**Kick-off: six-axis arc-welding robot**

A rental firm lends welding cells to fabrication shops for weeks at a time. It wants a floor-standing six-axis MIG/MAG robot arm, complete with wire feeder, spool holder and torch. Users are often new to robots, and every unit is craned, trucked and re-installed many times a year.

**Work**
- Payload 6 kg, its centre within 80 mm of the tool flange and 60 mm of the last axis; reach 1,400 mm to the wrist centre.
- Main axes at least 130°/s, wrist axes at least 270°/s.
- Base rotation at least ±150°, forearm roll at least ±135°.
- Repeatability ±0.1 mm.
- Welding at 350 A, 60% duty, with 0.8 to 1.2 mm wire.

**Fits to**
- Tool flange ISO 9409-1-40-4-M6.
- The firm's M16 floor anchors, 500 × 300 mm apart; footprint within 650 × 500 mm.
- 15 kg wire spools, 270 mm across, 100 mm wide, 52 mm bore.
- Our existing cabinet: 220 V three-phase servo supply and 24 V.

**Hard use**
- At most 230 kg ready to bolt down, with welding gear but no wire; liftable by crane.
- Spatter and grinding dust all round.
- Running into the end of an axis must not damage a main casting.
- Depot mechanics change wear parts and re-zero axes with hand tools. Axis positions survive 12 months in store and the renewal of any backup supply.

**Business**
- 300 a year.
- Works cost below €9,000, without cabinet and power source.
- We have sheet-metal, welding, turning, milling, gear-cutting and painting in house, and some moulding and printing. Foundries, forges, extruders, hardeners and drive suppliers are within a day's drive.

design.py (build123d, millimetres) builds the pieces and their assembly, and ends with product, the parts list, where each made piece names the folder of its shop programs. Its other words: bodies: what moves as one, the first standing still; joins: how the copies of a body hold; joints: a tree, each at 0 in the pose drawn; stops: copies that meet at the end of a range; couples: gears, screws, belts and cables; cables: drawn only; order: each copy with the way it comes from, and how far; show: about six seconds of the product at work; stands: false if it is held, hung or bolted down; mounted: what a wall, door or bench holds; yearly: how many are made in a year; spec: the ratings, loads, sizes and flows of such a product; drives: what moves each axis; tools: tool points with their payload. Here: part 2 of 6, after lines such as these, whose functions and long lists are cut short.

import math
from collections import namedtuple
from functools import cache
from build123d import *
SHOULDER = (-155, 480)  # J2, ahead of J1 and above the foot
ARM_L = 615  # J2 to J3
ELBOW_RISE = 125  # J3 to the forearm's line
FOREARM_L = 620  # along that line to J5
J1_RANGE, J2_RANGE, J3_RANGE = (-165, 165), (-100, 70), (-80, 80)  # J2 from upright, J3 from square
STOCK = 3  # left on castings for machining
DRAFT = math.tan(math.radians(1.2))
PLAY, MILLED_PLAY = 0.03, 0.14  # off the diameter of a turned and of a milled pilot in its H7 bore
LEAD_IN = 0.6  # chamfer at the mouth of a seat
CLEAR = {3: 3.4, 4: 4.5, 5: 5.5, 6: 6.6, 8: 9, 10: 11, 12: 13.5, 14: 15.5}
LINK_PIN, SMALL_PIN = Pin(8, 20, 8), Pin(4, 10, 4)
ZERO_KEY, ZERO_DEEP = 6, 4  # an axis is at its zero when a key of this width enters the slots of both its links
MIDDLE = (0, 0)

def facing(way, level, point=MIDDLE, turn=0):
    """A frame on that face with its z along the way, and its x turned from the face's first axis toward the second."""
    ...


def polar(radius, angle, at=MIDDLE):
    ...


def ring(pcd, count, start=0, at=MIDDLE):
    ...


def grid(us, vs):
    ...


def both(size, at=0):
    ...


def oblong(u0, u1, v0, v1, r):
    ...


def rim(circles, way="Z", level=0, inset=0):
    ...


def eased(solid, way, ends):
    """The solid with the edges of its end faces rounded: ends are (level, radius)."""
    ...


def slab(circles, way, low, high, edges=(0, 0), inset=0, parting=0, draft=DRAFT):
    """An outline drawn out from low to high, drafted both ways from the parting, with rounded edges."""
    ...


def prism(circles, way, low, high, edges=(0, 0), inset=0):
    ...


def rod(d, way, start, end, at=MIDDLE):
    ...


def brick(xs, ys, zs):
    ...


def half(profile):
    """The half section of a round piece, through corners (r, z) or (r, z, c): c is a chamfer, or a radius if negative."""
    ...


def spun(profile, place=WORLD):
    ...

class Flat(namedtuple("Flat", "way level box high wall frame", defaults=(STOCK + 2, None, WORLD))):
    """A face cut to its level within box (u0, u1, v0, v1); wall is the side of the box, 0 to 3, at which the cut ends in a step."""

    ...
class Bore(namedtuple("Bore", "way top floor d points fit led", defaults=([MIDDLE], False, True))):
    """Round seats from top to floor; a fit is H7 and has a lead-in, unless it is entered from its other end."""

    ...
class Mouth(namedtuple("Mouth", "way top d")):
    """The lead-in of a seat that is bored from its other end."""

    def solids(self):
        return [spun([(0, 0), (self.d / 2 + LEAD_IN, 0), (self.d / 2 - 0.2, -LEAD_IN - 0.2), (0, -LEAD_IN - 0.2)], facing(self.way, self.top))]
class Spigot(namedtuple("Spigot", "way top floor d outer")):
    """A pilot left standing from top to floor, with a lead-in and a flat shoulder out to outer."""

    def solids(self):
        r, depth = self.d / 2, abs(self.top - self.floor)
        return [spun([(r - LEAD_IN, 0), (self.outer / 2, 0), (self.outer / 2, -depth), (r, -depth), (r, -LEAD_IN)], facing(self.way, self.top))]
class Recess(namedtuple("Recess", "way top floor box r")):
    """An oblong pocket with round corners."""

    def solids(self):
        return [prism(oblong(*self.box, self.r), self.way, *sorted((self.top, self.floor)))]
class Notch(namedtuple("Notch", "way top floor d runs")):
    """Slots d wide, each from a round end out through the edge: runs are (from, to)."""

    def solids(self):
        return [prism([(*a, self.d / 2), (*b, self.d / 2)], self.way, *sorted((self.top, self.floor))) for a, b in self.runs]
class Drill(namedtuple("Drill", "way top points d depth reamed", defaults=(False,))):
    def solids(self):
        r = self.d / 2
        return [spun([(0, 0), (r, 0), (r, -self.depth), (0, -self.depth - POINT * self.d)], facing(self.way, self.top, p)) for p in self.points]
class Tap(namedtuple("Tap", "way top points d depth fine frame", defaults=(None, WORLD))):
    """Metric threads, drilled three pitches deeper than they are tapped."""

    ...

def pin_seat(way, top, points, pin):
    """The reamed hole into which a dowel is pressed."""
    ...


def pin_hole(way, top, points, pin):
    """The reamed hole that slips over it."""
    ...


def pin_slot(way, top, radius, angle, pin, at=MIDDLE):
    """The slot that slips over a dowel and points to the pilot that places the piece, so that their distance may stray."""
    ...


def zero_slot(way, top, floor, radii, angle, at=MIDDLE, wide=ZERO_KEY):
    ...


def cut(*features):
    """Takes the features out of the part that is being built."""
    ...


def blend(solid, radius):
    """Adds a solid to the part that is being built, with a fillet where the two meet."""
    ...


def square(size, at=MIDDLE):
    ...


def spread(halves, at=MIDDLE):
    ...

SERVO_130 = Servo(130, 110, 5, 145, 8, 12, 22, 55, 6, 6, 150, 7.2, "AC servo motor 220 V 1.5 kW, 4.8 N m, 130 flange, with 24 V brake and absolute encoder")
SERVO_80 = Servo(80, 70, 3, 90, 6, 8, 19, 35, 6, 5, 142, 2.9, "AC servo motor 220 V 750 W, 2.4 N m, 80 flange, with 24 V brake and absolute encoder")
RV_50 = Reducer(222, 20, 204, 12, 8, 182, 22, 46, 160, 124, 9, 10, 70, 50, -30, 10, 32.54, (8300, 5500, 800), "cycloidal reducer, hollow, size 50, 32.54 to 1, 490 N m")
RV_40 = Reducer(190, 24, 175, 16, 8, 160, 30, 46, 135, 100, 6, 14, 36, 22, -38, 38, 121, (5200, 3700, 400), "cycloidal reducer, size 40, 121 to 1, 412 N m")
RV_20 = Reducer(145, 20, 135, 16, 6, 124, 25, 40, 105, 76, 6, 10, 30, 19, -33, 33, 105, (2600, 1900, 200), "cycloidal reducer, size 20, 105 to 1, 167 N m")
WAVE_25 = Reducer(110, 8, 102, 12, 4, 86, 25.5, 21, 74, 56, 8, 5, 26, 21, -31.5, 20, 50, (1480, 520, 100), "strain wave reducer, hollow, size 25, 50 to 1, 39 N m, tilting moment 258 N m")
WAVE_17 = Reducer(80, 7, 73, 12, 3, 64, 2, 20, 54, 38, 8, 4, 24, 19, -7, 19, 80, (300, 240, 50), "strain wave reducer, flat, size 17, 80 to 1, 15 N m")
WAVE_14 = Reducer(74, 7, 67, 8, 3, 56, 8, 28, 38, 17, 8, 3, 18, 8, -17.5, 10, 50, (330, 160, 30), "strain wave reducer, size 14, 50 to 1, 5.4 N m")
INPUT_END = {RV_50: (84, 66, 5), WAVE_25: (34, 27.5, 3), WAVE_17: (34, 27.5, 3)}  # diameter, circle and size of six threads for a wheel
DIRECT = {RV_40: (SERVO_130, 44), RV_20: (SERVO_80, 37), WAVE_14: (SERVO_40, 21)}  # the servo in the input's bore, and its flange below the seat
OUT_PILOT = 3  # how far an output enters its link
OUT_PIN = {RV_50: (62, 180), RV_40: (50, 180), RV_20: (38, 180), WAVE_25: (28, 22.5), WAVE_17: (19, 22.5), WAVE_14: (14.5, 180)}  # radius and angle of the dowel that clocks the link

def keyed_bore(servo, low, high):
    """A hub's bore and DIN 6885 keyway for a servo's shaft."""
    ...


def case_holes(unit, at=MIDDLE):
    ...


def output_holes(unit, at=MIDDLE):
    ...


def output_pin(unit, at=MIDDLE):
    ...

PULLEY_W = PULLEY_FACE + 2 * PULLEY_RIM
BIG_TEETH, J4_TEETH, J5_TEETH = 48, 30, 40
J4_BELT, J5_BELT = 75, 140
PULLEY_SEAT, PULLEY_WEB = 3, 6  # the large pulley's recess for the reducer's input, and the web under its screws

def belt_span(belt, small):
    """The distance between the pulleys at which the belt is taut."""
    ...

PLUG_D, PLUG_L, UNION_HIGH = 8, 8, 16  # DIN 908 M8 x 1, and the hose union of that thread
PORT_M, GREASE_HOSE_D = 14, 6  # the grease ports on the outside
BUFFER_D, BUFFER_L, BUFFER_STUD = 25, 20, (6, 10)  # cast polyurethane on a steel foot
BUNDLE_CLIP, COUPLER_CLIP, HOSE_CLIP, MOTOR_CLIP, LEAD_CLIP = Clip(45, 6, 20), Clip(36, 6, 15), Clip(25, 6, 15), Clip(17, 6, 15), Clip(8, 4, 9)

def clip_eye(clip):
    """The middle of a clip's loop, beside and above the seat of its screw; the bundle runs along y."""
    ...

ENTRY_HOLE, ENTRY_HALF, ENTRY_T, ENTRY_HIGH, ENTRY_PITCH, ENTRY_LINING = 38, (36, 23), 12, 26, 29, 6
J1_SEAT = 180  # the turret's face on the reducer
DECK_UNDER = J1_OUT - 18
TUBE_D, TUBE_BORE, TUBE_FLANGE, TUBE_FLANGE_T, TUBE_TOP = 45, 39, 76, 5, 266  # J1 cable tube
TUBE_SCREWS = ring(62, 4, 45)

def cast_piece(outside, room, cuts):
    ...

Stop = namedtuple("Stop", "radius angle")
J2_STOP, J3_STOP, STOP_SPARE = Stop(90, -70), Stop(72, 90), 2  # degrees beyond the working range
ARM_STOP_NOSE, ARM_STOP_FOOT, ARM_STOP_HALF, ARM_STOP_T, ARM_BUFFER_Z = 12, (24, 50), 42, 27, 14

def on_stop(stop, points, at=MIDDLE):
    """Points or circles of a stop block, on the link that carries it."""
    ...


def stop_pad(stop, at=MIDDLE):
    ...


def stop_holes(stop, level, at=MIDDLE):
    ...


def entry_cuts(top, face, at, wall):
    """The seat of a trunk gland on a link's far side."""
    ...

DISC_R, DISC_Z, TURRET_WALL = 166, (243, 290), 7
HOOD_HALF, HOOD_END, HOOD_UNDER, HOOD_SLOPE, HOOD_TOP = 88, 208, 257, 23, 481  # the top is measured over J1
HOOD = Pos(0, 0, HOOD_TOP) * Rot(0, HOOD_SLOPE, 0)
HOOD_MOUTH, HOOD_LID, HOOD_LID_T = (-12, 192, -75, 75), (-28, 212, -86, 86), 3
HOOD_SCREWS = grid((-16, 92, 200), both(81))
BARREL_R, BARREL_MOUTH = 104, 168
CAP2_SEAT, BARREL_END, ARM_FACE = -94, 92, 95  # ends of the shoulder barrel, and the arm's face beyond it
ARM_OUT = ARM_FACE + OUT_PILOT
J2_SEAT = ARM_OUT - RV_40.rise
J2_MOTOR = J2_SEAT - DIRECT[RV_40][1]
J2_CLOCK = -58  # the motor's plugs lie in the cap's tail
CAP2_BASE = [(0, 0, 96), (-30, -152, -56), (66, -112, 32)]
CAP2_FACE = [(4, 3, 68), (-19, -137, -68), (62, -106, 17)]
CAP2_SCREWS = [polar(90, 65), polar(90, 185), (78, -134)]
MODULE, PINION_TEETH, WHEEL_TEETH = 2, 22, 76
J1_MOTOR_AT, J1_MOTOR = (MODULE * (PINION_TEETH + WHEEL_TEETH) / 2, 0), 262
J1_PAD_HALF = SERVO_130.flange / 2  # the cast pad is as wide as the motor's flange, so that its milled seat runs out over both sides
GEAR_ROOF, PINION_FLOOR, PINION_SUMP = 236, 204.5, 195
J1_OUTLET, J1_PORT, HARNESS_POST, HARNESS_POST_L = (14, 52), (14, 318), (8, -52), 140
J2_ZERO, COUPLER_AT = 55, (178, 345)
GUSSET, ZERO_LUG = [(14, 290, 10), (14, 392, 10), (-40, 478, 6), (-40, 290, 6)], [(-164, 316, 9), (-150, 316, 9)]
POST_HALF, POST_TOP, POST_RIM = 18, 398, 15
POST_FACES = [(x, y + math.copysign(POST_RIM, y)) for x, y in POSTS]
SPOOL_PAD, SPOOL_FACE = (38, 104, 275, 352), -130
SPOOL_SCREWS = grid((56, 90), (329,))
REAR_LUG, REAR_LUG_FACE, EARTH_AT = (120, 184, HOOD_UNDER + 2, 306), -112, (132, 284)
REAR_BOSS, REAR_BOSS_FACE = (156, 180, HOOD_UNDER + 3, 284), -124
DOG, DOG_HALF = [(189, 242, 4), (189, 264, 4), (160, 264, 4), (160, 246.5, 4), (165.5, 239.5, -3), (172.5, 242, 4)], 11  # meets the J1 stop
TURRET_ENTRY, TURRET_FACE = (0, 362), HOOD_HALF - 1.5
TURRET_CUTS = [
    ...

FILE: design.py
    Tap("+Y", J2_SEAT - RV_40.depth - 2, ring(SERVO_130.pcd, 4, J2_CLOCK + 45, SHOULDER), 8, 18),
    *stop_holes(J2_STOP, BARREL_END, SHOULDER),
    zero_slot("+Y", BARREL_END, BARREL_END - ZERO_DEEP, (RV_40.od / 2, BARREL_R + 6), J2_ZERO, SHOULDER),
    *entry_cuts(HOOD_HALF + 1, TURRET_FACE, TURRET_ENTRY, TURRET_WALL),
    Bore("+Y", HOOD_HALF + 1, TURRET_FACE, 21, [J1_PORT]),
    Tap("+Y", TURRET_FACE, [J1_PORT], PORT_M, 9, 1.5),
    Tap("+Y", HOOD_HALF, [COUPLER_AT], 6, 10),
    Bore("-Y", CAP2_SEAT - STOCK - 1, CAP2_SEAT, 202, [SHOULDER]),
    Recess("-Y", CAP2_SEAT - STOCK - 1, CAP2_SEAT, (SHOULDER[0] - 50, SHOULDER[0] + 108, SHOULDER[1] - 150, SHOULDER[1] + 10), 12),
    Bore("-Y", J2_MOTOR - STOCK - 1, J2_MOTOR, 164, [SHOULDER]),
    Recess("-Y", SPOOL_FACE - STOCK - 1, SPOOL_FACE, (SPOOL_PAD[0] - 12, SPOOL_PAD[1] + 12, DISC_Z[1] + 5, SPOOL_PAD[3] + 12), 11),
    Tap("-Y", CAP2_SEAT, [(x + SHOULDER[0], z + SHOULDER[1]) for x, z in CAP2_SCREWS], 5, 10),
    Tap("-Y", SPOOL_FACE, SPOOL_SCREWS, 8, 16),
    Bore("-Y", REAR_LUG_FACE - 1, REAR_LUG_FACE + 1, 14, [EARTH_AT]),
    Tap("-Y", REAR_LUG_FACE + 1, [EARTH_AT], 6, 12),
    Flat("+Z", 0, (HOOD_LID[0] - 2, HOOD_LID[1] + 20, *both(HOOD_HALF + 1)), high=6, wall=0, frame=HOOD),
    Tap("+Z", 0, HOOD_SCREWS, 4, 8, frame=HOOD),
]


def under_hood(x, r):
    """A circle that touches the hood's cast top."""
    slope = math.radians(HOOD_SLOPE)
    return x, HOOD_TOP - x * math.tan(slope) + (STOCK + 1 - r) / math.cos(slope), r


TURRET_SIDE = [(HOOD_END - 18, HOOD_UNDER + 18, 18), under_hood(HOOD_END - 20, 20), under_hood(-26, -30), (*SHOULDER, BARREL_R), (-172, 322, -52), (-100, HOOD_UNDER + 18, 18)]
NECK_ROWS = [(275, -160), (305, -156), (335, -162), (365, -182), (395, -210), (425, -232)]  # height, and the front of the neck there
NECK_X, NECK_HALF = -85, 85


def neck(wall=0):
    return Solid.make_loft([Wire([Edge.make_ellipse(NECK_HALF - wall, NECK_X - front - 1.3 * wall, Plane((NECK_X, 0, z), (0, 1, 0), (0, 0, 1)))]) for z, front in NECK_ROWS])


def drafted_under(body, level):
    return body & slab(oblong(-200, 200, level, 400, 5), "Y", -170, 170)


def turret_disc():
    with BuildPart() as disc:
        add(drafted_under(spun([(0, DISC_Z[0] - 2), (DISC_R, DISC_Z[0] - 2), (DISC_R, DISC_Z[1] - 1, -7), (60, DISC_Z[1] + 4), (0, DISC_Z[1] + 4)]), DISC_Z[0] - 1))
        blend(neck(), 5)
    return disc.part


@cache
def turret_outside():
    cap_seat = [(x + SHOULDER[0], z + SHOULDER[1], r) for x, z, r in CAP2_BASE]
    with BuildPart() as outside:
        add(slab(TURRET_SIDE, "Y", -HOOD_HALF, HOOD_HALF, (7, 7)))
        blend(slab(GUSSET, "Y", -HOOD_HALF - 5, -70, (3, 0)), 3)
        for x, face in POST_FACES:
            blend(slab(oblong(*both(POST_HALF, x), 270, POST_TOP + STOCK + 1, 5), "Y", *((face, -70, (4, 0)) if face < 0 else (70, face, (0, 4)))), 3)
        blend(slab(oblong(*REAR_LUG, 7), "Y", REAR_LUG_FACE, -REAR_LUG_FACE, (3, 3), inset=-1), 4)
        blend(slab(oblong(*SPOOL_PAD, 8), "Y", SPOOL_FACE - STOCK, -70), 5)
        blend(turret_disc(), 3)
        add(slab(cap_seat, "Y", CAP2_SEAT - STOCK, -60, inset=-1))
        add(slab([(*SHOULDER, BARREL_R - 1.2)], "Y", 70, BARREL_END + STOCK))
        add(slab(stop_pad(J2_STOP, SHOULDER), "Y", 45, BARREL_END + STOCK, inset=-1))
        add(slab(DOG, "Y", -DOG_HALF, DOG_HALF))
        add(slab(ZERO_LUG, "Y", -14, 14, (3, 3)))
        add(slab(oblong(*REAR_BOSS, 5), "Y", REAR_BOSS_FACE, REAR_LUG_FACE + 6, (2, 0), parting=REAR_LUG_FACE))
        add(drafted_under(prism([(0, 0, RV_50.od / 2 + 2), (*J1_MOTOR_AT, 38)], "Z", J1_SEAT - 2 * STOCK, DISC_Z[0] + 5), J1_SEAT - STOCK - 1.5))  # gear case
    return outside.part


@cache
def turret_room():
    seat, back = J2_SEAT + STOCK, J2_SEAT - RV_40.depth - 2 + STOCK
    with BuildPart() as room:
        add(slab(TURRET_SIDE, "Y", TURRET_WALL - HOOD_HALF, HOOD_HALF - TURRET_WALL, (4, 4), inset=TURRET_WALL))
        add(neck(TURRET_WALL))
        revolve(half([(0, DISC_Z[0] + 9), (DISC_R - 8, DISC_Z[0] + 9, -4), (DISC_R - 8, DISC_Z[1] - 9, -4), (0, DISC_Z[1] - 9)]), Axis.Z)
        add(brick((-34, 230), both(100), (-16, 30)).moved(HOOD), mode=Mode.SUBTRACT)  # rim of the hood's mouth
        add(prism([(0, 0, 38), (*HARNESS_POST, 13), *((J1_MOTOR_AT[0] + 66, y, 10) for y in both(J1_PAD_HALF - 10)), (*J1_OUTLET, 13)], "Z", GEAR_ROOF, J1_MOTOR + STOCK), mode=Mode.SUBTRACT)  # seat of the J1 motor
        add(rod(2 * BARREL_R - 6, "Y", J2_MOTOR + 1, BARREL_END, SHOULDER), mode=Mode.SUBTRACT)  # seat of the J2 reducer
        add(prism(stop_pad(J2_STOP, SHOULDER), "Y", BARREL_END - 24, BARREL_END, (4, 0)), mode=Mode.SUBTRACT)
        add(rod(162, "Y", J2_MOTOR - STOCK, J2_MOTOR + 2, SHOULDER), mode=Mode.SUBTRACT)
        add(rod(2 * BARREL_R - 6, "Y", CAP2_SEAT, CAP2_SEAT + 17, SHOULDER), mode=Mode.SUBTRACT)
        add(prism(oblong(*HOOD_MOUTH, 8), "Z", -30, 8).moved(HOOD))
        add(rod(BARREL_MOUTH, "Y", CAP2_SEAT - STOCK - 1, CAP2_SEAT + 18, SHOULDER))
        add([rod(SERVO_130.pilot - 2 * STOCK, "Y", 0, back, SHOULDER), rod(RV_40.pilot - 2 * STOCK, "Y", back, seat, SHOULDER), rod(RV_40.od - 4, "Y", seat, BARREL_END + STOCK + 1, SHOULDER)])
        add(spun([(0, J1_SEAT - 2 * STOCK), (RV_50.pilot / 2 - STOCK, J1_SEAT - 2 * STOCK), (RV_50.pilot / 2 - STOCK, GEAR_ROOF, -4), (25, GEAR_ROOF), (25, J1_MOTOR + 6), (0, J1_MOTOR + 6)]))
    return room.part


def make_turret():
    return cast_piece(turret_outside(), turret_room(), TURRET_CUTS)


# ---------------------------------------------------------------- lower arm
# Sections of the arm: along it, front and rear edge, the bevels there, near and far face
ARM_ROWS = [(15, -103, 93, 11, 16, 100, 168), (80, -97, 79, 11, 17, 102, 171), (145, -91, 72, 11, 19, 106, 173), (210, -88, 69, 12, 20, 110, 174), (275, -88, 68, 15, 21, 112, 174),
            (340, -90, 68, 21, 20, 112, 174), (405, -93, 69, 27, 16, 109, 173), (470, -93, 71, 28, 13, 105, 172), (535, -88, 74, 24, 12, 101, 170), (600, -76, 76, 18, 12, 100, 166)]
ARM_SPLIT, ARM_WALL, ARM_EDGE, ARM_CORNER = 130, 7, 9, 20
ARM_BACK, ARM_FLOOR, ARM_LID_T = 178, 114, 5  # lids and bolt seats on the far side
Hub = namedtuple("Hub", "at r edge mouth lid unit stop swing zero")  # swing: the ways in which the stop lies at the ends of the range
SHOULDER_HUB = Hub(MIDDLE, 108, 20, 140, 168, RV_40, J2_STOP, tuple(J2_STOP.angle + a for a in J2_RANGE), J2_ZERO)
ELBOW_HUB = Hub((0, ARM_L), 84, 16, 104, 130, RV_20, J3_STOP, tuple(J3_STOP.angle - a for a in J3_RANGE[::-1]), -90)
STOP_GAP = BARREL_END + ARM_STOP_T + 3  # floor of the step in which a stop runs
HUB_INLET, LID_PORT = (-15, 0), (-38, 0)  # grease enters at the reducer's output
ARM_CLIPS, ARM_CLIP_SEAT = grid((-5,), (220, 390)), 171  # welding cable and gas hose, on the far side
ARM_EARTH = (40, 0)  # under the shoulder lid


def lid_screws(hub):
    return ring((hub.mouth + hub.lid) / 2, 6, 0, hub.at)


def hub_inlet(hub):
    return hub.at[0] + HUB_INLET[0], hub.at[1] + HUB_INLET[1]


def stop_gap(hub, wall=0):
    """The step round a hub's rim, between the two shoulders that meet the buffers."""
    inner, low, floor = hub.stop.radius - BUFFER_D / 2 - 2.5 - wall, ARM_FACE - 2 * STOCK, STOP_GAP + wall
    gap = spun([(inner - 1, low), (hub.r + 20, low), (hub.r + 20, floor), (inner, floor, -3 - wall / 2)], facing("+Y", 0, hub.at))
    reach = ARM_STOP_NOSE + BUFFER_L + 2 * wall
    for angle, s in zip(hub.swing, (-1, 1)):
        side = on_stop(Stop(0, angle + s * STOP_SPARE), oblong(-200, 200, *sorted((s * reach, -s * 200)), 5), hub.at)
        gap &= slab(side, "Y", low - 1, floor + 1, inset=-0.4, parting=low - 1)
        if wall:  # inside the arm, the wall behind a shoulder ends blunt
            gap -= rod(2 * wall, "Y", low - 1, floor + 1, polar(inner, angle + s * (STOP_SPARE + math.degrees(math.asin(reach / inner))), hub.at))
    return gap


ARM_CUTS = [
    *[feature for hub in (SHOULDER_HUB, ELBOW_HUB) for feature in (
        Flat("+Y", ARM_BACK, square(hub.r, hub.at)),
        Bore("+Y", ARM_FLOOR + STOCK + 1, ARM_FLOOR, hub.mouth - 6, [hub.at]),
        Tap("+Y", ARM_BACK, lid_screws(hub), 5, 12.5),
        Tap("+Y", ARM_FLOOR, [hub_inlet(hub)], PLUG_D, 18, 1),
        Flat("-Y", ARM_FACE, square(hub.r + 1, hub.at)),
        Bore("-Y", ARM_FACE, ARM_OUT, hub.unit.out, [hub.at], fit=True),
        zero_slot("-Y", ARM_FACE, ARM_FACE + ZERO_DEEP, (hub.r - 8, hub.r + 5), hub.zero, hub.at),
        pin_slot("-Y", ARM_OUT, *OUT_PIN[hub.unit], LINK_PIN, hub.at),
        Drill("-Y", ARM_OUT, output_holes(hub.unit, hub.at), CLEAR[hub.unit.out_screw], 21))],
    Tap("+Y", ARM_FLOOR, [ARM_EARTH], 4, 9),
    *(Recess("+Y", ARM_BACK, ARM_CLIP_SEAT, (x - 10, x + 38, *both(11, z)), 9) for x, z in ARM_CLIPS),
    Tap("+Y", ARM_CLIP_SEAT, ARM_CLIPS, 6, 14),
]
# Eight holes, sunk from both sides, bolt the casting to its fixture
ARM_FIXTURE = [polar(hub.unit.out_pcd / 2, angle, hub.at) for hub in (SHOULDER_HUB, ELBOW_HUB) for angle in (60, 120, 240, 300)]
ARM_FIXTURE_HOLES = [Drill("-Y", ARM_FACE - STOCK, ARM_FIXTURE, CLEAR[6], 26), Drill("-Y", ARM_FACE - STOCK, ARM_FIXTURE, 13, OUT_PILOT + STOCK + 4), Drill("+Y", ARM_FLOOR + STOCK, ARM_FIXTURE, 13, STOCK + 4)]


def arm_body(wall=0):
    r, big = ARM_EDGE, ARM_CORNER
    return Solid.make_loft([rim([(front + r, ARM_SPLIT, r), (front + a, near + r, r), (rear - b, near + r, r), (rear - r, ARM_SPLIT, r), (rear - big - 2, far - big, big), (front + big + 2, far - big, big)], "Z", along, wall)
                            for along, front, rear, a, b, near, far in ARM_ROWS])


@cache
def arm_outside():
    with BuildPart() as outside:
        add(arm_body())
        for hub in (SHOULDER_HUB, ELBOW_HUB):
            add(slab([(*hub.at, hub.r)], "Y", ARM_FACE - STOCK, ARM_BACK + STOCK, (0, hub.edge), parting=ARM_SPLIT + 2))
            add(stop_gap(hub), mode=Mode.SUBTRACT)
    return outside.part


@cache
def arm_room():
    with BuildPart() as room:
        add(arm_body(ARM_WALL))
        for hub in (SHOULDER_HUB, ELBOW_HUB):
            floor, place = ARM_FLOOR + STOCK, facing("+Y", 0, hub.at)
            add(spun([(0, ARM_FACE), (hub.r - 3, ARM_FACE), (hub.r - 3, floor - 4), (hub.r - 12, floor + 1), (0, floor + 1)], place), mode=Mode.SUBTRACT)
            add(spun([(0, floor), (hub.r - 8, floor, -5), (hub.r - 9, ARM_BACK - 11, -hub.edge + 6), (hub.mouth / 2, ARM_BACK - 11), (hub.mouth / 2, ARM_BACK + STOCK + 1), (0, ARM_BACK + STOCK + 1)], place))
            add(stop_gap(hub, ARM_WALL - 0.5), mode=Mode.SUBTRACT)
        for x, z in ARM_CLIPS:
            add(slab(oblong(x - 13, x + 41, *both(14, z), 12), "Y", ARM_CLIP_SEAT - 11, ARM_BACK, parting=ARM_BACK, draft=0.15), mode=Mode.SUBTRACT)
    return room.part


def make_lower_arm():
    return cast_piece(arm_outside(), arm_room(), [*ARM_FIXTURE_HOLES, *ARM_CUTS])


# ---------------------------------------------------------------- elbow housing
NOSE_X, NOSE_R, ELBOW_REAR, ELBOW_TOP, ELBOW_UNDER, ELBOW_HALF, ELBOW_WALL = -128, 61, 68, 192, 60, 68, 6
J4_AT = (0, ELBOW_RISE)
CHIN_HALF, ELBOW_R = 62, 87
ELBOW_SIDE = [MIDDLE + (ELBOW_R,), (74, 52, 15), (20, 90, 20), (-108, 76, 18)]
CAP3_SEAT, CAP3_R, CAP3_FACE_R, CAP3_MOUTH = -72, 72, 58, 116
CAP3_SCREWS = ring(132, 3, 58)
CAP3_BOSS_D = 12  # between its screws' bosses the cap's seat is cored out to an even wall
J3_SEAT = ARM_OUT - RV_20.rise
J3_MOTOR = J3_SEAT - DIRECT[RV_20][1]
J3_OUTLET, J3_OUTLET_SEAT = (J3_SEAT - RV_20.depth - 1, 0), ELBOW_R - 4
ELBOW_CEILING = 180
REAR_MOUTH, REAR_LID = (-55, 55, 82, ELBOW_CEILING), (-66, 66, 71, 191)
REAR_SCREWS = grid(both(61), (92, 170))
J4_BELT_X = NOSE_X - WAVE_25.back - PULLEY_SEAT + PULLEY_W / 2
J4_BELT_ANGLE = 246
J4_MOTOR_AT = polar(belt_span(J4_BELT, J4_TEETH), J4_BELT_ANGLE, J4_AT)
J4_PLATE_X, J4_PLATE_T, J4_LUGS = -76, 5, [(-38, 130), (38, 101)]  # both screws are in sight from the rear opening
J4_LUG_ROOTS, J4_LUG_T = [(-66, 133), (66, 69)], 14
J4_SLIDE, J4_TRAVEL = 215, (-8.5, 2.5)  # way and ends of the plate's travel: the pulleys come 7 closer, and the belt passes a flange at 4.6
J4_PLATE_HALF = 31
J4_JACK, JACK_L = (J4_PLATE_X + J4_PLATE_T / 2, 62), 60  # a set screw in the far wall pushes the plate's edge and tightens the belt
BELT_AT, BELT_MOUTH, BELT_LID, BELT_LID_R, BELT_LID_T = (-79, 127), (23, 43), (30, 57), 16, 3  # the belt is changed and gauged through a window in the far wall: its middle and half sizes
BELT_SCREWS = grid(both(14), both(50))
BELT_TAPS = [(BELT_AT[0] + u, BELT_AT[1] + v) for u, v in BELT_SCREWS]
BELT_ROOM = (46, -112)  # the hollow ahead of the small pulley, round which the belt comes off
ELBOW_ENTRY, ELBOW_FACE = (22, 156), ELBOW_HALF + 2
BRACKET_SCREWS = grid((-75, -15), both(24))
PLUG_PLATE_X, PLUG_PLATE_T, PLUG_LUGS = 40, 2, grid((-6, 26), (171,))  # the plug plate hangs from the roof, just inside the rear opening
PLUGS_AT = grid(range(-44, 33, 19), (150,))  # feeder, J6 power, J6 encoder, J5 encoder, J5 power
ELBOW_CUTS = [
    Flat("+Y", BARREL_END, (*both(ELBOW_R + 1), -ELBOW_R - 1, J3_STOP.radius + ARM_STOP_FOOT[1] + 3)),
    Bore("+Y", BARREL_END, J3_SEAT, RV_20.od + 3),
    Bore("+Y", J3_SEAT, J3_SEAT - RV_20.depth - 2, RV_20.pilot, fit=True),
    Bore("+Y", J3_SEAT - RV_20.depth - 2, J3_MOTOR - STOCK - 1, SERVO_80.pilot, fit=True),
    Tap("+Y", J3_SEAT, case_holes(RV_20), 6, 16.5),
    Tap("+Y", J3_SEAT - RV_20.depth - 2, ring(SERVO_80.pcd, 4, 45), 6, 15),
    *stop_holes(J3_STOP, BARREL_END),
    zero_slot("+Y", BARREL_END, BARREL_END - ZERO_DEEP, (ELBOW_R - 7, ELBOW_R + 5), ELBOW_HUB.zero),
    *entry_cuts(ELBOW_FACE + STOCK, ELBOW_FACE, ELBOW_ENTRY, 18),
    Recess("+Y", ELBOW_FACE + STOCK, ELBOW_FACE, spread([size + 2 for size in BELT_LID], BELT_AT), BELT_LID_R + 2),
    Bore("+Y", ELBOW_FACE + STOCK, ELBOW_FACE, 18, [J4_JACK]),
    Tap("+Y", ELBOW_FACE, BELT_TAPS, 4, 8.5),
    Tap("+Y", ELBOW_FACE, [J4_JACK], 6, 16),
    Flat("-Y", CAP3_SEAT, square(CAP3_R + 3)),
    Bore("-Y", J3_MOTOR - STOCK - 1, J3_MOTOR, CAP3_MOUTH - 3),
    Tap("-Y", CAP3_SEAT, CAP3_SCREWS, 4, 10),
    Flat("-X", NOSE_X, square(NOSE_R + 3, J4_AT), high=6),
    Bore("-X", NOSE_X, NOSE_X + 28, WAVE_25.pilot, [J4_AT], fit=True),
    Tap("-X", NOSE_X, case_holes(WAVE_25, J4_AT), WAVE_25.screw, 11),
    zero_slot("-X", NOSE_X, NOSE_X + ZERO_DEEP, (NOSE_R - 1, NOSE_R + 10), 0, J4_AT),
    Flat("+X", ELBOW_REAR, (*both(ELBOW_HALF + 1), REAR_LID[2] - 1, ELBOW_TOP + 5), high=10, wall=2),
    Bore("+X", J4_PLATE_X + STOCK + 1, J4_PLATE_X, 20, J4_LUGS),
    Tap("+X", J4_PLATE_X, J4_LUGS, 6, 13),
    Bore("+X", PLUG_PLATE_X + STOCK + 1, PLUG_PLATE_X, 14, PLUG_LUGS),
    Tap("+X", PLUG_PLATE_X, PLUG_LUGS, 5, 9),
    Tap("+X", ELBOW_REAR, REAR_SCREWS, 4, 8.5),
    Bore("+X", ELBOW_R + 1, J3_OUTLET_SEAT, 15, [J3_OUTLET]),
    Tap("+X", J3_OUTLET_SEAT, [J3_OUTLET], PLUG_D, 20, 1),
    Flat("+Z", ELBOW_TOP, (NOSE_X, ELBOW_REAR + 5, *both(ELBOW_HALF + 1))),
    Tap("+Z", ELBOW_TOP, BRACKET_SCREWS, 6, 14),
]


@cache
def elbow_outside():
    along = facing("+X", 0, J4_AT)
    box = slab(oblong(NOSE_X - 20, ELBOW_REAR + STOCK + 1, ELBOW_UNDER, ELBOW_TOP + STOCK + 0.5, 15), "Y", -ELBOW_HALF, ELBOW_HALF, (12, 12))
    box = box.fuse(slab(oblong(30, ELBOW_REAR + STOCK + 0.8, ELBOW_UNDER + 1, ELBOW_TOP + STOCK, 6), "Y", 1 - ELBOW_HALF, ELBOW_HALF - 1, (3, 3)))
    cone = spun([(0, NOSE_X - 2 * STOCK), (NOSE_R, NOSE_X - 2 * STOCK), (NOSE_R, NOSE_X + 3), (NOSE_R + 50, NOSE_X + 42), (NOSE_R + 50, 100), (0, 100)], along)
    with BuildPart() as outside:
        add(box & cone & slab(oblong(NOSE_X - STOCK - 1, 200, 0, 300, 5), "Y", -90, 90))
        add(slab(ELBOW_SIDE, "Y", -CHIN_HALF, CHIN_HALF, (12, 0)))
        add(slab([(0, 0, ELBOW_R - 0.8)], "Y", 50, BARREL_END + STOCK))
        blend(slab([(0, 0, CAP3_R + 1.5)], "Y", CAP3_SEAT - STOCK, -40), 2)
        add(slab(stop_pad(J3_STOP), "Y", 60, BARREL_END + STOCK, inset=-1))
        add(slab(oblong(*both(ENTRY_HALF[0] + 1, ELBOW_ENTRY[0]), J3_STOP.radius + ARM_STOP_FOOT[0] + 10, ELBOW_ENTRY[1] + ENTRY_HALF[1] + 1, 9), "Y", 58, ELBOW_FACE + 2, parting=58))
        add([slab(oblong(*spread(BELT_LID, BELT_AT), BELT_LID_R), "Y", 50, ELBOW_FACE + 2, inset=-1, parting=50), slab([(*J4_JACK, 8)], "Y", 50, ELBOW_FACE + 2, parting=50)])
    return outside.part


@cache
def elbow_room():
    seat, back = J3_SEAT + STOCK, J3_SEAT - RV_20.depth - 2 + STOCK
    inner = ELBOW_HALF - ELBOW_WALL
    with BuildPart() as room:
        add(prism(oblong(*both(inner), ELBOW_UNDER + 8, ELBOW_CEILING, 12), "X", NOSE_X + 26, ELBOW_REAR - 12, (8, 4)))
        add(slab(ELBOW_SIDE, "Y", ELBOW_WALL - CHIN_HALF, CHIN_HALF - ELBOW_WALL, (6, 4), inset=ELBOW_WALL) & brick((NOSE_X + 26.5, 100), both(70), (-100, ELBOW_UNDER + 20)) - brick((ELBOW_REAR - 12.5, 100), both(80), (ELBOW_UNDER, 200)))
        add([rod(2 * ELBOW_R - 6, "Y", J3_MOTOR + 1, BARREL_END), rod(CAP3_MOUTH - 5, "Y", J3_MOTOR - STOCK, J3_MOTOR + 2)], mode=Mode.SUBTRACT)  # seat of the J3 reducer
        add(prism(oblong(*spread(BELT_MOUTH, BELT_AT), 10), "Y", inner - 8, ELBOW_FACE + STOCK + 1))
        add([prism([(x, z, 6), (x, z + math.copysign(8, z - BELT_AT[1]), 6)], "Y", inner - 7.5, inner + 1) for x, z in BELT_TAPS], mode=Mode.SUBTRACT)  # behind the belt cover's screws
        add([prism([(*p, 7), (*root, 9)], "X", J4_PLATE_X - J4_LUG_T, J4_PLATE_X - 1.5) for p, root in zip(J4_LUGS, J4_LUG_ROOTS)], mode=Mode.SUBTRACT)
        add([rod(13, "X", J4_PLATE_X - 2, J4_PLATE_X + STOCK, p) for p in J4_LUGS], mode=Mode.SUBTRACT)
        add([prism([(y, z, 6.5), (y, ELBOW_CEILING + 4, 8)], "X", PLUG_PLATE_X - 16, PLUG_PLATE_X - 1.5) for y, z in PLUG_LUGS], mode=Mode.SUBTRACT)
        add([rod(11, "X", PLUG_PLATE_X - 2, PLUG_PLATE_X + STOCK, p) for p in PLUG_LUGS], mode=Mode.SUBTRACT)
        add(prism([(*J4_MOTOR_AT, BELT_ROOM[0] / 2)], "X", BELT_ROOM[1], J4_BELT_X, (4, 0)))
        add(rod(CAP3_MOUTH, "Y", CAP3_SEAT - STOCK - 1, -40))
        behind_seat = prism([(0, 0, CAP3_R)], "Y", CAP3_SEAT + ELBOW_WALL, -40, (3, 0), inset=ELBOW_WALL)
        add(behind_seat - [rod(CAP3_BOSS_D, "Y", CAP3_SEAT, 0, p) for p in CAP3_SCREWS])
        add([rod(SERVO_80.pilot - 2 * STOCK, "Y", 0, back), rod(RV_20.pilot - 2 * STOCK, "Y", back, seat), rod(RV_20.od - 4, "Y", seat, BARREL_END + STOCK + 1)])
        add(rod(WAVE_25.pilot - 2 * STOCK, "X", NOSE_X - STOCK - 2, NOSE_X + 28, J4_AT))
        add(prism(oblong(*REAR_MOUTH, 10), "X", ELBOW_REAR - 20, ELBOW_REAR + STOCK + 2, inset=0.5))
    return room.part


def make_elbow_housing():
    return cast_piece(elbow_outside(), elbow_room(), ELBOW_CUTS)


# ---------------------------------------------------------------- forearm; its round pieces are drawn along z, forward from the elbow's nose
HUB_L, HUB_SPIGOT, TUBE_L = 31, (76, 4), 245
HUB_STEP = WAVE_25.ft + WAVE_25.screw + 1  # clears the heads of the reducer's screws
ROOT_FLANGE, ROOT_T, ROOT_SCREWS = 2 * NOSE_R, 9, ring(110, 12, 15)
NECK_FLANGE, NECK_T, NECK_SCREWS, FORK_SPIGOT = 110, 8, ring(102, 12, 15), (70, 4)
ROOT_PIN_R = 55
ROOT_PIN, NECK_PIN = [(ROOT_PIN_R, 0)], [(51, 0)]
FOREARM_D, FOREARM_WALL = (96, 92), 5
LINER_D, LINER_BORE, LINER_COLLAR, LINER_GRIP = 19, 16, 28, 0.07  # J4 cable tube

J4_HUB = [(WAVE_25.od / 2 + 1, 1, 0.5), (ROOT_FLANGE / 2, 1, 1), (ROOT_FLANGE / 2, HUB_L, 0.8), ((HUB_SPIGOT[0] - PLAY) / 2, HUB_L), ((HUB_SPIGOT[0] - PLAY) / 2, HUB_L + HUB_SPIGOT[1], LEAD_IN),
          (LINER_COLLAR / 2, HUB_L + HUB_SPIGOT[1], LEAD_IN), (LINER_COLLAR / 2, HUB_L - 6), (LINER_D / 2 + 1, HUB_L - 6), (LINER_D / 2 + 1, WAVE_25.rise), (WAVE_25.out / 2, WAVE_25.rise),
          (WAVE_25.out / 2, WAVE_25.rise - OUT_PILOT, LEAD_IN), (WAVE_25.pilot / 2 + 1.5, WAVE_25.rise - OUT_PILOT), (WAVE_25.pilot / 2 + 1.5, HUB_STEP), (WAVE_25.od / 2 + 1, HUB_STEP)]
J4_HUB_CUTS = [Tap("+Z", HUB_L, ROOT_SCREWS, 5, 12.5), Drill("+Z", HUB_L + HUB_SPIGOT[1], output_holes(WAVE_25), CLEAR[WAVE_25.out_screw], 16), pin_seat("+Z", HUB_L, ROOT_PIN, SMALL_PIN),
               pin_hole("-Z", WAVE_25.rise, *output_pin(WAVE_25)), zero_slot("-Z", 1, 1 + ZERO_DEEP, (NOSE_R - 1, NOSE_R + 5), 0)]
J4_LINER = [(LINER_BORE / 2, -48, 0.5), (LINER_D / 2, -48, 0.4), (LINER_D / 2, HUB_L - 6), ((LINER_COLLAR + LINER_GRIP) / 2, HUB_L - 6, LEAD_IN), ((LINER_COLLAR + LINER_GRIP) / 2, HUB_L + HUB_SPIGOT[1], 0.4), (LINER_BORE / 2, HUB_L + HUB_SPIGOT[1], 1.5)]
FOREARM_OUTSIDE = [(ROOT_FLANGE / 2, 0, 0.8), (ROOT_FLANGE / 2, ROOT_T, 0.8), (FOREARM_D[0] / 2, ROOT_T, -2), (FOREARM_D[1] / 2, TUBE_L - NECK_T, -1.2), (NECK_FLANGE / 2, TUBE_L - NECK_T, 0.5), (NECK_FLANGE / 2, TUBE_L, 0.8)]
FOREARM_SEATS = [Bore("-Z", 0, HUB_SPIGOT[1] + 1, HUB_SPIGOT[0], fit=True), Bore("+Z", TUBE_L, TUBE_L - FORK_SPIGOT[1] - 1, FORK_SPIGOT[0], fit=True)]
FOREARM_ROOM = [(0, -STOCK), (HUB_SPIGOT[0] / 2 - STOCK, -STOCK), (HUB_SPIGOT[0] / 2 - STOCK, 12), (FOREARM_D[0] / 2 - FOREARM_WALL, 28, -8), (FOREARM_D[1] / 2 - FOREARM_WALL, TUBE_L - 28, -8),
                (FORK_SPIGOT[0] / 2 - STOCK, TUBE_L - 12), (FORK_SPIGOT[0] / 2 - STOCK, TUBE_L + STOCK), (0, TUBE_L + STOCK)]
FOREARM_HOLES = [Drill("-Z", 0, ROOT_SCREWS, CLEAR[5], ROOT_T + 0.5), Drill("+Z", TUBE_L, NECK_SCREWS, CLEAR[4], NECK_T + 0.5),
                 pin_slot("-Z", 0, ROOT_PIN_R, 0, SMALL_PIN), pin_hole("+Z", TUBE_L, NECK_PIN, SMALL_PIN)]


def turned_piece(profile, cuts=()):
    with BuildPart() as piece:
        revolve(half(profile), Axis.Z)
        cut(*cuts)
    return piece.part


def make_j4_hub():
    return turned_piece(J4_HUB, J4_HUB_CUTS)


def make_j4_cable_tube():
    return turned_piece(J4_LINER)


def make_forearm_tube():
    with BuildPart() as tube:
        revolve(half([(0, 0), *FOREARM_OUTSIDE, (0, TUBE_L)]), Axis.Z)
        revolve(half(FOREARM_ROOM), Axis.Z, mode=Mode.SUBTRACT)
        cut(*FOREARM_SEATS, *FOREARM_HOLES)
    return tube.part


# ---------------------------------------------------------------- fork, about J5
FORK_ROOT = FOREARM_L + NOSE_X - HUB_L - TUBE_L
FORK_R, FORK_RIM, FORK_FLOOR, FORK_GAP, FORK_THROAT, FORK_WALL = 49, 62, 52, 45, 88, 7  # across the fork
FORK_END = 194  # of its cheeks and their covers
FORK_SIDE = [(0, 0, FORK_R), (85, -241, -200), (FORK_END - 18, -33, 18), (FORK_END - 18, 33, 18), (85, 241, -200)]
FORK_SCREWS = [(-45, 0), *grid((70,), both(37.5)), *grid((185.5,), both(43))]
J5_MOTOR_AT = (belt_span(J5_BELT, J5_TEETH), 0)
J5_PLATE, J5_PLATE_T = (106, 182, -32, 32), 4
J5_PLATE_SCREWS = grid((114, 170), both(26.5))
J5_TRAVEL = (-6, 1.5)  # ends of the plate's travel: toward J5 the belt goes slack and passes a flange
J5_RECESS = (J5_PLATE[0] + J5_TRAVEL[0] - 1.5, J5_PLATE[1] + J5_TRAVEL[1] + 1.5, *both(J5_PLATE[3] + 1))
J5_WINDOW = 22.5  # half width of the opening in which the motor slides
J5_SEAT = FORK_FLOOR + WAVE_17.ft
TRUNNION_D, TRUNNION_FLANGE, TRUNNION_T, TRUNNION_SCREWS = 54, 74, 5, ring(64, 6, 30)
J5_ZERO, J5_ZERO_D = 46, 4  # with the wrist straight, a pin passes the near cheek into its body
FORK_CLIP, FORK_CLIP_SEAT, FORK_MOUTH = (85, clip_eye(LEAD_CLIP)[0]), -FORK_FLOOR - 1.5, 56  # the clip's thread lies in the thick root of the cheek
# J5 stop: a buffer on a lug above and below the throat meets the wrist's nose 120 degrees from straight; the bare fork would meet it at 130. The drive's 29 N m press with 0.33 kN
J5_LUGS, J5_LUG_HALF = [(78, 0, 3), (104, -64, 3), (109, -64, 3), (152, 0, 3), (109, 64, 3), (104, 64, 3)], 16  # both lugs in one outline, which runs through the fork
J5_STOPS = [Pos(100, 0, 54 * s) * Rot(0, 22 * s - 90, 0) for s in (1, -1)]  # the buffers' seats, square to the nose's cone as it arrives
FORK_CUTS = [
    *[feature for way, s in (("+Y", 1), ("-Y", -1)) for feature in (
        Flat(way, s * FORK_RIM, (-FORK_R - 1, FORK_END + 2, *both(56)), high=6, wall=1),
        Bore(way, s * FORK_RIM, s * FORK_FLOOR, WAVE_17.od + 1.5),
        Tap(way, s * FORK_RIM, FORK_SCREWS, 3, 8))],
    Bore("+Y", FORK_FLOOR, FORK_GAP - 2, WAVE_17.pilot, fit=True),
    Bore("+Y", -FORK_GAP + 2, -FORK_FLOOR - STOCK - 1, TRUNNION_D, fit=True, led=False),
    Recess("+Y", FORK_FLOOR + STOCK + 1, FORK_FLOOR, J5_RECESS, 6),
    Tap("+Y", FORK_FLOOR, case_holes(WAVE_17), 3, 9),
    Tap("+Y", FORK_FLOOR, J5_PLATE_SCREWS, 4, 13),
    Mouth("-Y", -FORK_FLOOR, TRUNNION_D),
    Bore("-Y", FORK_CLIP_SEAT - 2, FORK_CLIP_SEAT, 28, [(FORK_CLIP[0], FORK_CLIP[1] / 2)]),
    Tap("-Y", FORK_CLIP_SEAT, [FORK_CLIP], 4, 7.5),
    Drill("-Y", -FORK_FLOOR - STOCK, [(J5_ZERO, 0)], J5_ZERO_D, 12, True),
    Tap("-Y", -FORK_FLOOR, TRUNNION_SCREWS, 4, 9.5),
    Flat("+X", FORK_ROOT + FORK_SPIGOT[1], square(NECK_FLANGE / 2 + 1), high=6),
    Spigot("+X", FORK_ROOT + FORK_SPIGOT[1], FORK_ROOT, FORK_SPIGOT[0] - MILLED_PLAY, NECK_FLANGE + 4),
    Tap("+X", FORK_ROOT, NECK_SCREWS, 4, 10),
    pin_seat("+X", FORK_ROOT, NECK_PIN, SMALL_PIN),
    *[feature for place in J5_STOPS for feature in (
        Flat("+Z", 0, spread((15, J5_LUG_HALF + 1)), frame=place),
        Tap("+Z", 0, [MIDDLE], BUFFER_STUD[0], BUFFER_STUD[1] + 2, frame=place))],
]


@cache
def fork_outside():
    plan = slab(oblong(-80, FORK_END - 0.2, *both(FORK_RIM + STOCK + 1), 2), "Z", -70, 70)
    with BuildPart() as outside:
        add(prism(FORK_SIDE, "Y", *both(FORK_RIM + 10)) & plan)
        add(spun([(0, 160), (40, 160), (NECK_FLANGE / 2, 192, -10), (NECK_FLANGE / 2, FORK_ROOT + FORK_SPIGOT[1] + STOCK + 1), (0, FORK_ROOT + FORK_SPIGOT[1] + STOCK + 1)], facing("+X", 0)) & slab(oblong(100, FORK_ROOT + FORK_SPIGOT[1] + STOCK + 0.5, -80, 80, 5), "Z", -70, 70))
        add(prism(J5_LUGS, "Y", *both(J5_LUG_HALF + 4)) & slab(oblong(60, 170, *both(J5_LUG_HALF), 5), "Z", -70, 70))
        add(slab(oblong(-90, FORK_THROAT, *both(FORK_GAP - 0.5), 16), "Z", -60, 60, draft=-DRAFT), mode=Mode.SUBTRACT)
    return outside.part


@cache
def fork_room():
    floor = FORK_FLOOR + STOCK
    with BuildPart() as room:
        for s in (1, -1):
            add(prism(FORK_SIDE, "Y", *sorted((s * floor, s * (FORK_RIM + STOCK + 2))), inset=FORK_WALL + 1))
        add(prism(FORK_SIDE, "Y", -floor - 1, FORK_GAP - 3, inset=FORK_WALL + 1.5) & prism(oblong(FORK_THROAT + 8, 200, -70, FORK_GAP - 4, 12), "Z", -60, 60))  # the motor's chamber
        add(prism(oblong(J5_MOTOR_AT[0] + J5_TRAVEL[0] - J5_WINDOW, J5_MOTOR_AT[0] + 25, *both(J5_WINDOW), 4), "Y", 30, floor + 1))
        add(prism(oblong(J5_MOTOR_AT[0], J5_MOTOR_AT[0] + 32, *both(12), 4), "Y", 30, floor + 1))
        add([rod(FORK_MOUTH, "X", 175, FORK_ROOT + 12), rod(TRUNNION_D - 2 * STOCK, "Y", FORK_GAP - 3, floor + 1), rod(TRUNNION_D - 2 * STOCK, "Y", 3 - FORK_GAP, -floor - 1)])
    return room.part


def make_fork():
    return cast_piece(fork_outside(), fork_room(), FORK_CUTS)


# ---------------------------------------------------------------- wrist, about J5, with J6 along z
WRIST_R, WRIST_Z, WRIST_WALL, WRIST_CHEEK, WRIST_CAP_TOP = 43, (-52, 54), 6, 42, 70
WRIST_FOOT_BORE, WRIST_MOUTH, WRIST_INNER = 58, 62, 29
WRIST_BEARING, WRIST_BEARING_Y, BEARING_GRIP = (40, 52, 7), -34, 0.02  # pressed on the trunnion (m5), it slides in the wrist (H7) and comes out with the trunnion
WRIST_CAP_SCREWS = ring(73, 4, 45)
DRUM_LUGS, DRUM_LUG_D, DRUM_LUG_Y = ring(46.6, 2), 5, -30.5  # two scallops behind the bearing take the lugs of the lead drum
WRIST_CUTS = [
    Flat("-Z", WRIST_Z[0], square(WRIST_R + 1)),
    Bore("-Z", WRIST_Z[0], WRIST_Z[0] + 17, WRIST_FOOT_BORE, fit=True),
    Tap("-Z", WRIST_Z[0], case_holes(WAVE_14), 3, 10),
    Flat("+Z", WRIST_Z[1], square(WRIST_R + 1)),
    Tap("+Z", WRIST_Z[1], WRIST_CAP_SCREWS, 3, 8),
    Flat("+Y", WRIST_CHEEK, (*both(40), WRIST_Z[0] - 5, WRIST_Z[1] + 5)),
    Bore("+Y", WRIST_CHEEK, J5_SEAT - WAVE_17.rise, WAVE_17.out, fit=True),
    Drill("+Y", J5_SEAT - WAVE_17.rise, output_holes(WAVE_17), CLEAR[4], 15),
    pin_hole("+Y", J5_SEAT - WAVE_17.rise, *output_pin(WAVE_17)),
    Flat("-Y", -WRIST_CHEEK, (*both(40), WRIST_Z[0] - 5, WRIST_Z[1] + 5)),
    Bore("-Y", -WRIST_CHEEK, -26, WRIST_BEARING[1] - 4),
    Bore("-Y", -WRIST_CHEEK, WRIST_BEARING_Y + 0.5, WRIST_BEARING[1], fit=True),
    Notch("-Y", WRIST_BEARING_Y + 0.5, DRUM_LUG_Y, DRUM_LUG_D, list(zip(DRUM_LUGS, ring(38, 2)))),
    Drill("-Y", -WRIST_CHEEK, [(0, J5_ZERO)], J5_ZERO_D, 5, True),
    Bore("-Y", WRIST_INNER - STOCK - 1, WRIST_INNER, 47),
]


@cache
def wrist_outside():
    with BuildPart() as outside:
        add(rod(2 * WRIST_R, "Z", WRIST_Z[0] - STOCK - 2, WRIST_Z[1] + STOCK + 2) & slab(oblong(-60, 60, WRIST_Z[0] - STOCK - 0.5, WRIST_Z[1] + STOCK + 0.5, 5), "Y", -50, 50))
        add(slab([(0, 0, 35)], "Y", *both(WRIST_CHEEK + STOCK)))
    return outside.part


@cache
def wrist_room():
    low, high, r = WRIST_Z[0], WRIST_Z[1], WRIST_R - WRIST_WALL
    with BuildPart() as room:
        revolve(half([(0, low - STOCK - 1), (WRIST_FOOT_BORE / 2 - STOCK, low - STOCK - 1), (WRIST_FOOT_BORE / 2 - STOCK, low + 14), (r, low + 18, -3), (r, high - 16, -3),
                      (WRIST_MOUTH / 2, high - 12), (WRIST_MOUTH / 2, high + STOCK + 1), (0, high + STOCK + 1)]), Axis.Z)
        add([rod(60, "Y", WRIST_INNER - STOCK + 0.5, WRIST_R), rod(60, "Y", -30, -WRIST_R)], mode=Mode.SUBTRACT)
        add(rod(42, "Y", -WRIST_CHEEK - STOCK - 1, -20))
    return room.part


def make_wrist_body():
    return cast_piece(wrist_outside(), wrist_room(), WRIST_CUTS)


# ---------------------------------------------------------------- cast covers, each standing on its joint face
Cap = namedtuple("Cap", "base face high edge screws size foot")
CAP_WALL = 4.5
SHOULDER_CAP = Cap(CAP2_BASE, CAP2_FACE, 56, 5, CAP2_SCREWS, 5, 8)
ELBOW_CAP = Cap([(0, 0, CAP3_R)], [(0, 0, CAP3_FACE_R)], 58, 6, CAP3_SCREWS, 4, 8)
REAR_CAP = Cap(oblong(*REAR_LID, 16), [(u, v, r - 2) for u, v, r in oblong(*REAR_LID, 16)], 19, 10, REAR_SCREWS, 4, 8)
FORK_WAIST = [(95, s * 116, -90) for s in (-1, 1)]  # its flanks slope further in between the two ends
FORK_CAP = Cap(FORK_SIDE, [FORK_WAIST[v > 0] if r < 0 else (u, v, r - 3) for u, v, r in FORK_SIDE], 22, 12, FORK_SCREWS, 3, 6)
REAR_GLAND, REAR_GLAND_M, REAR_GLAND_SEAT, LEAD_D = PLUGS_AT[0], 16, REAR_CAP.high - 1.5, 6  # the feeder's control lead
NOTCH = {3: 8, 4: 10, 5: 12}


def notch_run(cap, screw):
    edge = rim(cap.base).closest_points(Vector(*screw))[0]
    out = Vector(*screw) + (edge - Vector(*screw)).normalized() * 16
    return screw, (round(out.X, 1), round(out.Y, 1))


def cap_cuts(cap):
    box = rim(cap.base, inset=-6).bounding_box()
    cuts = [Flat("-Z", 0, (box.min.X, box.max.X, box.min.Y, box.max.Y)), Drill("-Z", 0, cap.screws, CLEAR[cap.size], cap.foot + 0.5),
            Notch("+Z", cap.high, cap.foot, NOTCH[cap.size], [notch_run(cap, screw) for screw in cap.screws])]
    if cap is REAR_CAP:
        cuts += [Bore("+Z", cap.high + 1, REAR_GLAND_SEAT, 24, [REAR_GLAND]), Tap("+Z", REAR_GLAND_SEAT, [REAR_GLAND], REAR_GLAND_M, 9, 1.5)]
    return cuts


def cap_body(cap, wall=0):
    top, band = cap.high - wall, cap.foot - 2
    wires = [rim(cap.base, "Z", -STOCK - wall, wall * 1.1 - 0.3), rim(cap.base, "Z", band, wall * 1.1), rim(cap.face, "Z", top, wall * 0.9)]
    return eased(Solid.make_loft(wires, ruled=True), "Z", [(top, max(cap.edge - wall, 2))])


def cap_room(cap):
    bosses = [slab([(*p, NOTCH[cap.size] / 2 + 3.6 + DRAFT * cap.high)], "Z", -STOCK - CAP_WALL - 1, cap.high, parting=cap.high) for p in cap.screws]
    if cap is REAR_CAP:
        bosses.append(slab([(*REAR_GLAND, 16)], "Z", REAR_GLAND_SEAT - 5.5, cap.high, parting=cap.high, draft=0.3))
    return cap_body(cap, CAP_WALL).cut(*bosses)


def cap_piece(cap):
    return cast_piece(cap_body(cap), cap_room(cap), cap_cuts(cap))


def make_shoulder_cap():
    return cap_piece(SHOULDER_CAP)


def make_elbow_cap():
    return cap_piece(ELBOW_CAP)


def make_rear_cover():
    return cap_piece(REAR_CAP)


@cache
def make_fork_cover():
    return cap_piece(FORK_CAP)


# ---------------------------------------------------------------- J1 gears, drawn in the frames of their reducer and motor
BACKLASH, GEAR_FACE = 0.1, 20
WHEEL_END, WHEEL_PCD, WHEEL_SCREW = INPUT_END[RV_50]
WHEEL_Z, WHEEL_WEB = (RV_50.back + 2 - GEAR_FACE, RV_50.back + 2), RV_50.back - 9
WHEEL_R, PINION_R = (MODULE * (teeth + 2) / 2 for teeth in (WHEEL_TEETH, PINION_TEETH))
WHEEL = [(WHEEL_END / 2 - 2, WHEEL_Z[0], 0.5), (WHEEL_R, WHEEL_Z[0], 0.8), (WHEEL_R, WHEEL_Z[1], 0.8), (WHEEL_END / 2, WHEEL_Z[1], LEAD_IN), (WHEEL_END / 2, RV_50.back),
         (RV_50.bore / 2, RV_50.back), (RV_50.bore / 2, WHEEL_WEB), (WHEEL_END / 2 - 2, WHEEL_WEB)]
WHEEL_CUTS = [Drill("-Z", WHEEL_WEB, ring(WHEEL_PCD, 6), CLEAR[WHEEL_SCREW], 10)]
PINION_Z, PINION_HUB = (SERVO_130.step + 1, SERVO_130.reach + 1), 36
PINION_TOOTHED = PINION_Z[1] - GEAR_FACE - 4
PINION = [(SERVO_130.shaft / 2, PINION_Z[0], LEAD_IN), (PINION_HUB / 2, PINION_Z[0], 0.8), (PINION_HUB / 2, PINION_TOOTHED), (PINION_R, PINION_TOOTHED, 0.8),
          (PINION_R, PINION_Z[1], 0.8), (SERVO_130.shaft / 2, PINION_Z[1], LEAD_IN)]
END_WASHER = (6.6, 28, 2.5)


def toothed(teeth, low, high):
    """Involute spur teeth of 20 degrees, one of them on +x."""
    pitch = MODULE * teeth / 2
    base, tip, root = pitch * math.cos(math.radians(20)), pitch + MODULE + 0.1, pitch - 1.25 * MODULE

    def flank(r):  # half the tooth's angle at that radius
        def involute(radius):
            a = math.acos(base / max(radius, base))
            return math.tan(a) - a
        return math.degrees((math.pi * MODULE / 2 - BACKLASH) / (2 * pitch) + involute(pitch) - involute(r))

    radii, edges = [max(root, base), pitch, tip], []
    for k in range(teeth):
        mid, after = 360 * k / teeth, 360 * (k + 1) / teeth
        up, down = ([(*polar(r, mid + s * flank(r)), low) for r in radii] for s in (-1, 1))
        feet = [(*polar(root, a), low) for a in (mid - flank(root), mid + flank(root), after - flank(root))]
        edges += [Edge.make_three_point_arc(*up), Edge.make_line(up[2], down[2]), Edge.make_three_point_arc(*down), Edge.make_line(*feet[1:])]
        if root < base:
            edges += [Edge.make_line(feet[0], up[0]), Edge.make_line(down[0], feet[1])]
    return Solid.extrude(Face(Wire(edges)), (0, 0, high - low))


def make_centre_wheel():
    with BuildPart() as wheel:
        revolve(half(WHEEL), Axis.Z)
        add(toothed(WHEEL_TEETH, WHEEL_Z[0] - 1, WHEEL_Z[1] + 1), mode=Mode.INTERSECT)
        cut(*WHEEL_CUTS)
    return wheel.part


def make_pinion():
    with BuildPart() as pinion:
        revolve(half(PINION), Axis.Z)
        add(toothed(PINION_TEETH, 0, PINION_Z[1] + 1), mode=Mode.INTERSECT)
        add(keyed_bore(SERVO_130, 0, PINION_Z[1] + 1)[1], mode=Mode.SUBTRACT)
    return pinion.part


# ---------------------------------------------------------------- turned and milled pieces
J1_TUBE = [(TUBE_BORE / 2, DECK_UNDER - TUBE_FLANGE_T, 2), (TUBE_FLANGE / 2, DECK_UNDER - TUBE_FLANGE_T, 0.5), (TUBE_FLANGE / 2, DECK_UNDER, 0.5), ((TUBE_D - PLAY) / 2, DECK_UNDER),
           ((TUBE_D - PLAY) / 2, TUBE_TOP, 1), (TUBE_BORE / 2, TUBE_TOP, 1)]
J1_TUBE_CUTS = [Drill("-Z", DECK_UNDER - TUBE_FLANGE_T, TUBE_SCREWS, CLEAR[5], TUBE_FLANGE_T + 0.5)]
TRUNNION_Z = (-FORK_FLOOR - TRUNNION_T, WRIST_BEARING_Y)  # drawn along z, which lies on J5
TRUNNION_SEAT, TRUNNION_BORE, TRUNNION_JACKS = WRIST_BEARING[0] + BEARING_GRIP, 34, ring(64, 2, 120)
TRUNNION = [(TRUNNION_BORE / 2, TRUNNION_Z[0], 2), (TRUNNION_FLANGE / 2, TRUNNION_Z[0], 0.5), (TRUNNION_FLANGE / 2, -FORK_FLOOR, 0.5), ((TRUNNION_D - PLAY) / 2, -FORK_FLOOR), ((TRUNNION_D - PLAY) / 2, -WRIST_CHEEK - 1, LEAD_IN),
            (22, -WRIST_CHEEK - 1), (22, WRIST_BEARING_Y - WRIST_BEARING[2]), (TRUNNION_SEAT / 2, WRIST_BEARING_Y - WRIST_BEARING[2]), (TRUNNION_SEAT / 2, TRUNNION_Z[1], LEAD_IN), (TRUNNION_BORE / 2, TRUNNION_Z[1], 0.5)]
TRUNNION_CUTS = [Drill("-Z", TRUNNION_Z[0], TRUNNION_SCREWS, CLEAR[4], TRUNNION_T + 0.5), Tap("-Z", TRUNNION_Z[0], TRUNNION_JACKS, 4, TRUNNION_T + 1.5)]  # two threads hold the coil tray, and jack the trunnion out
WRIST_CAP_SEAT = WRIST_Z[1] + 6
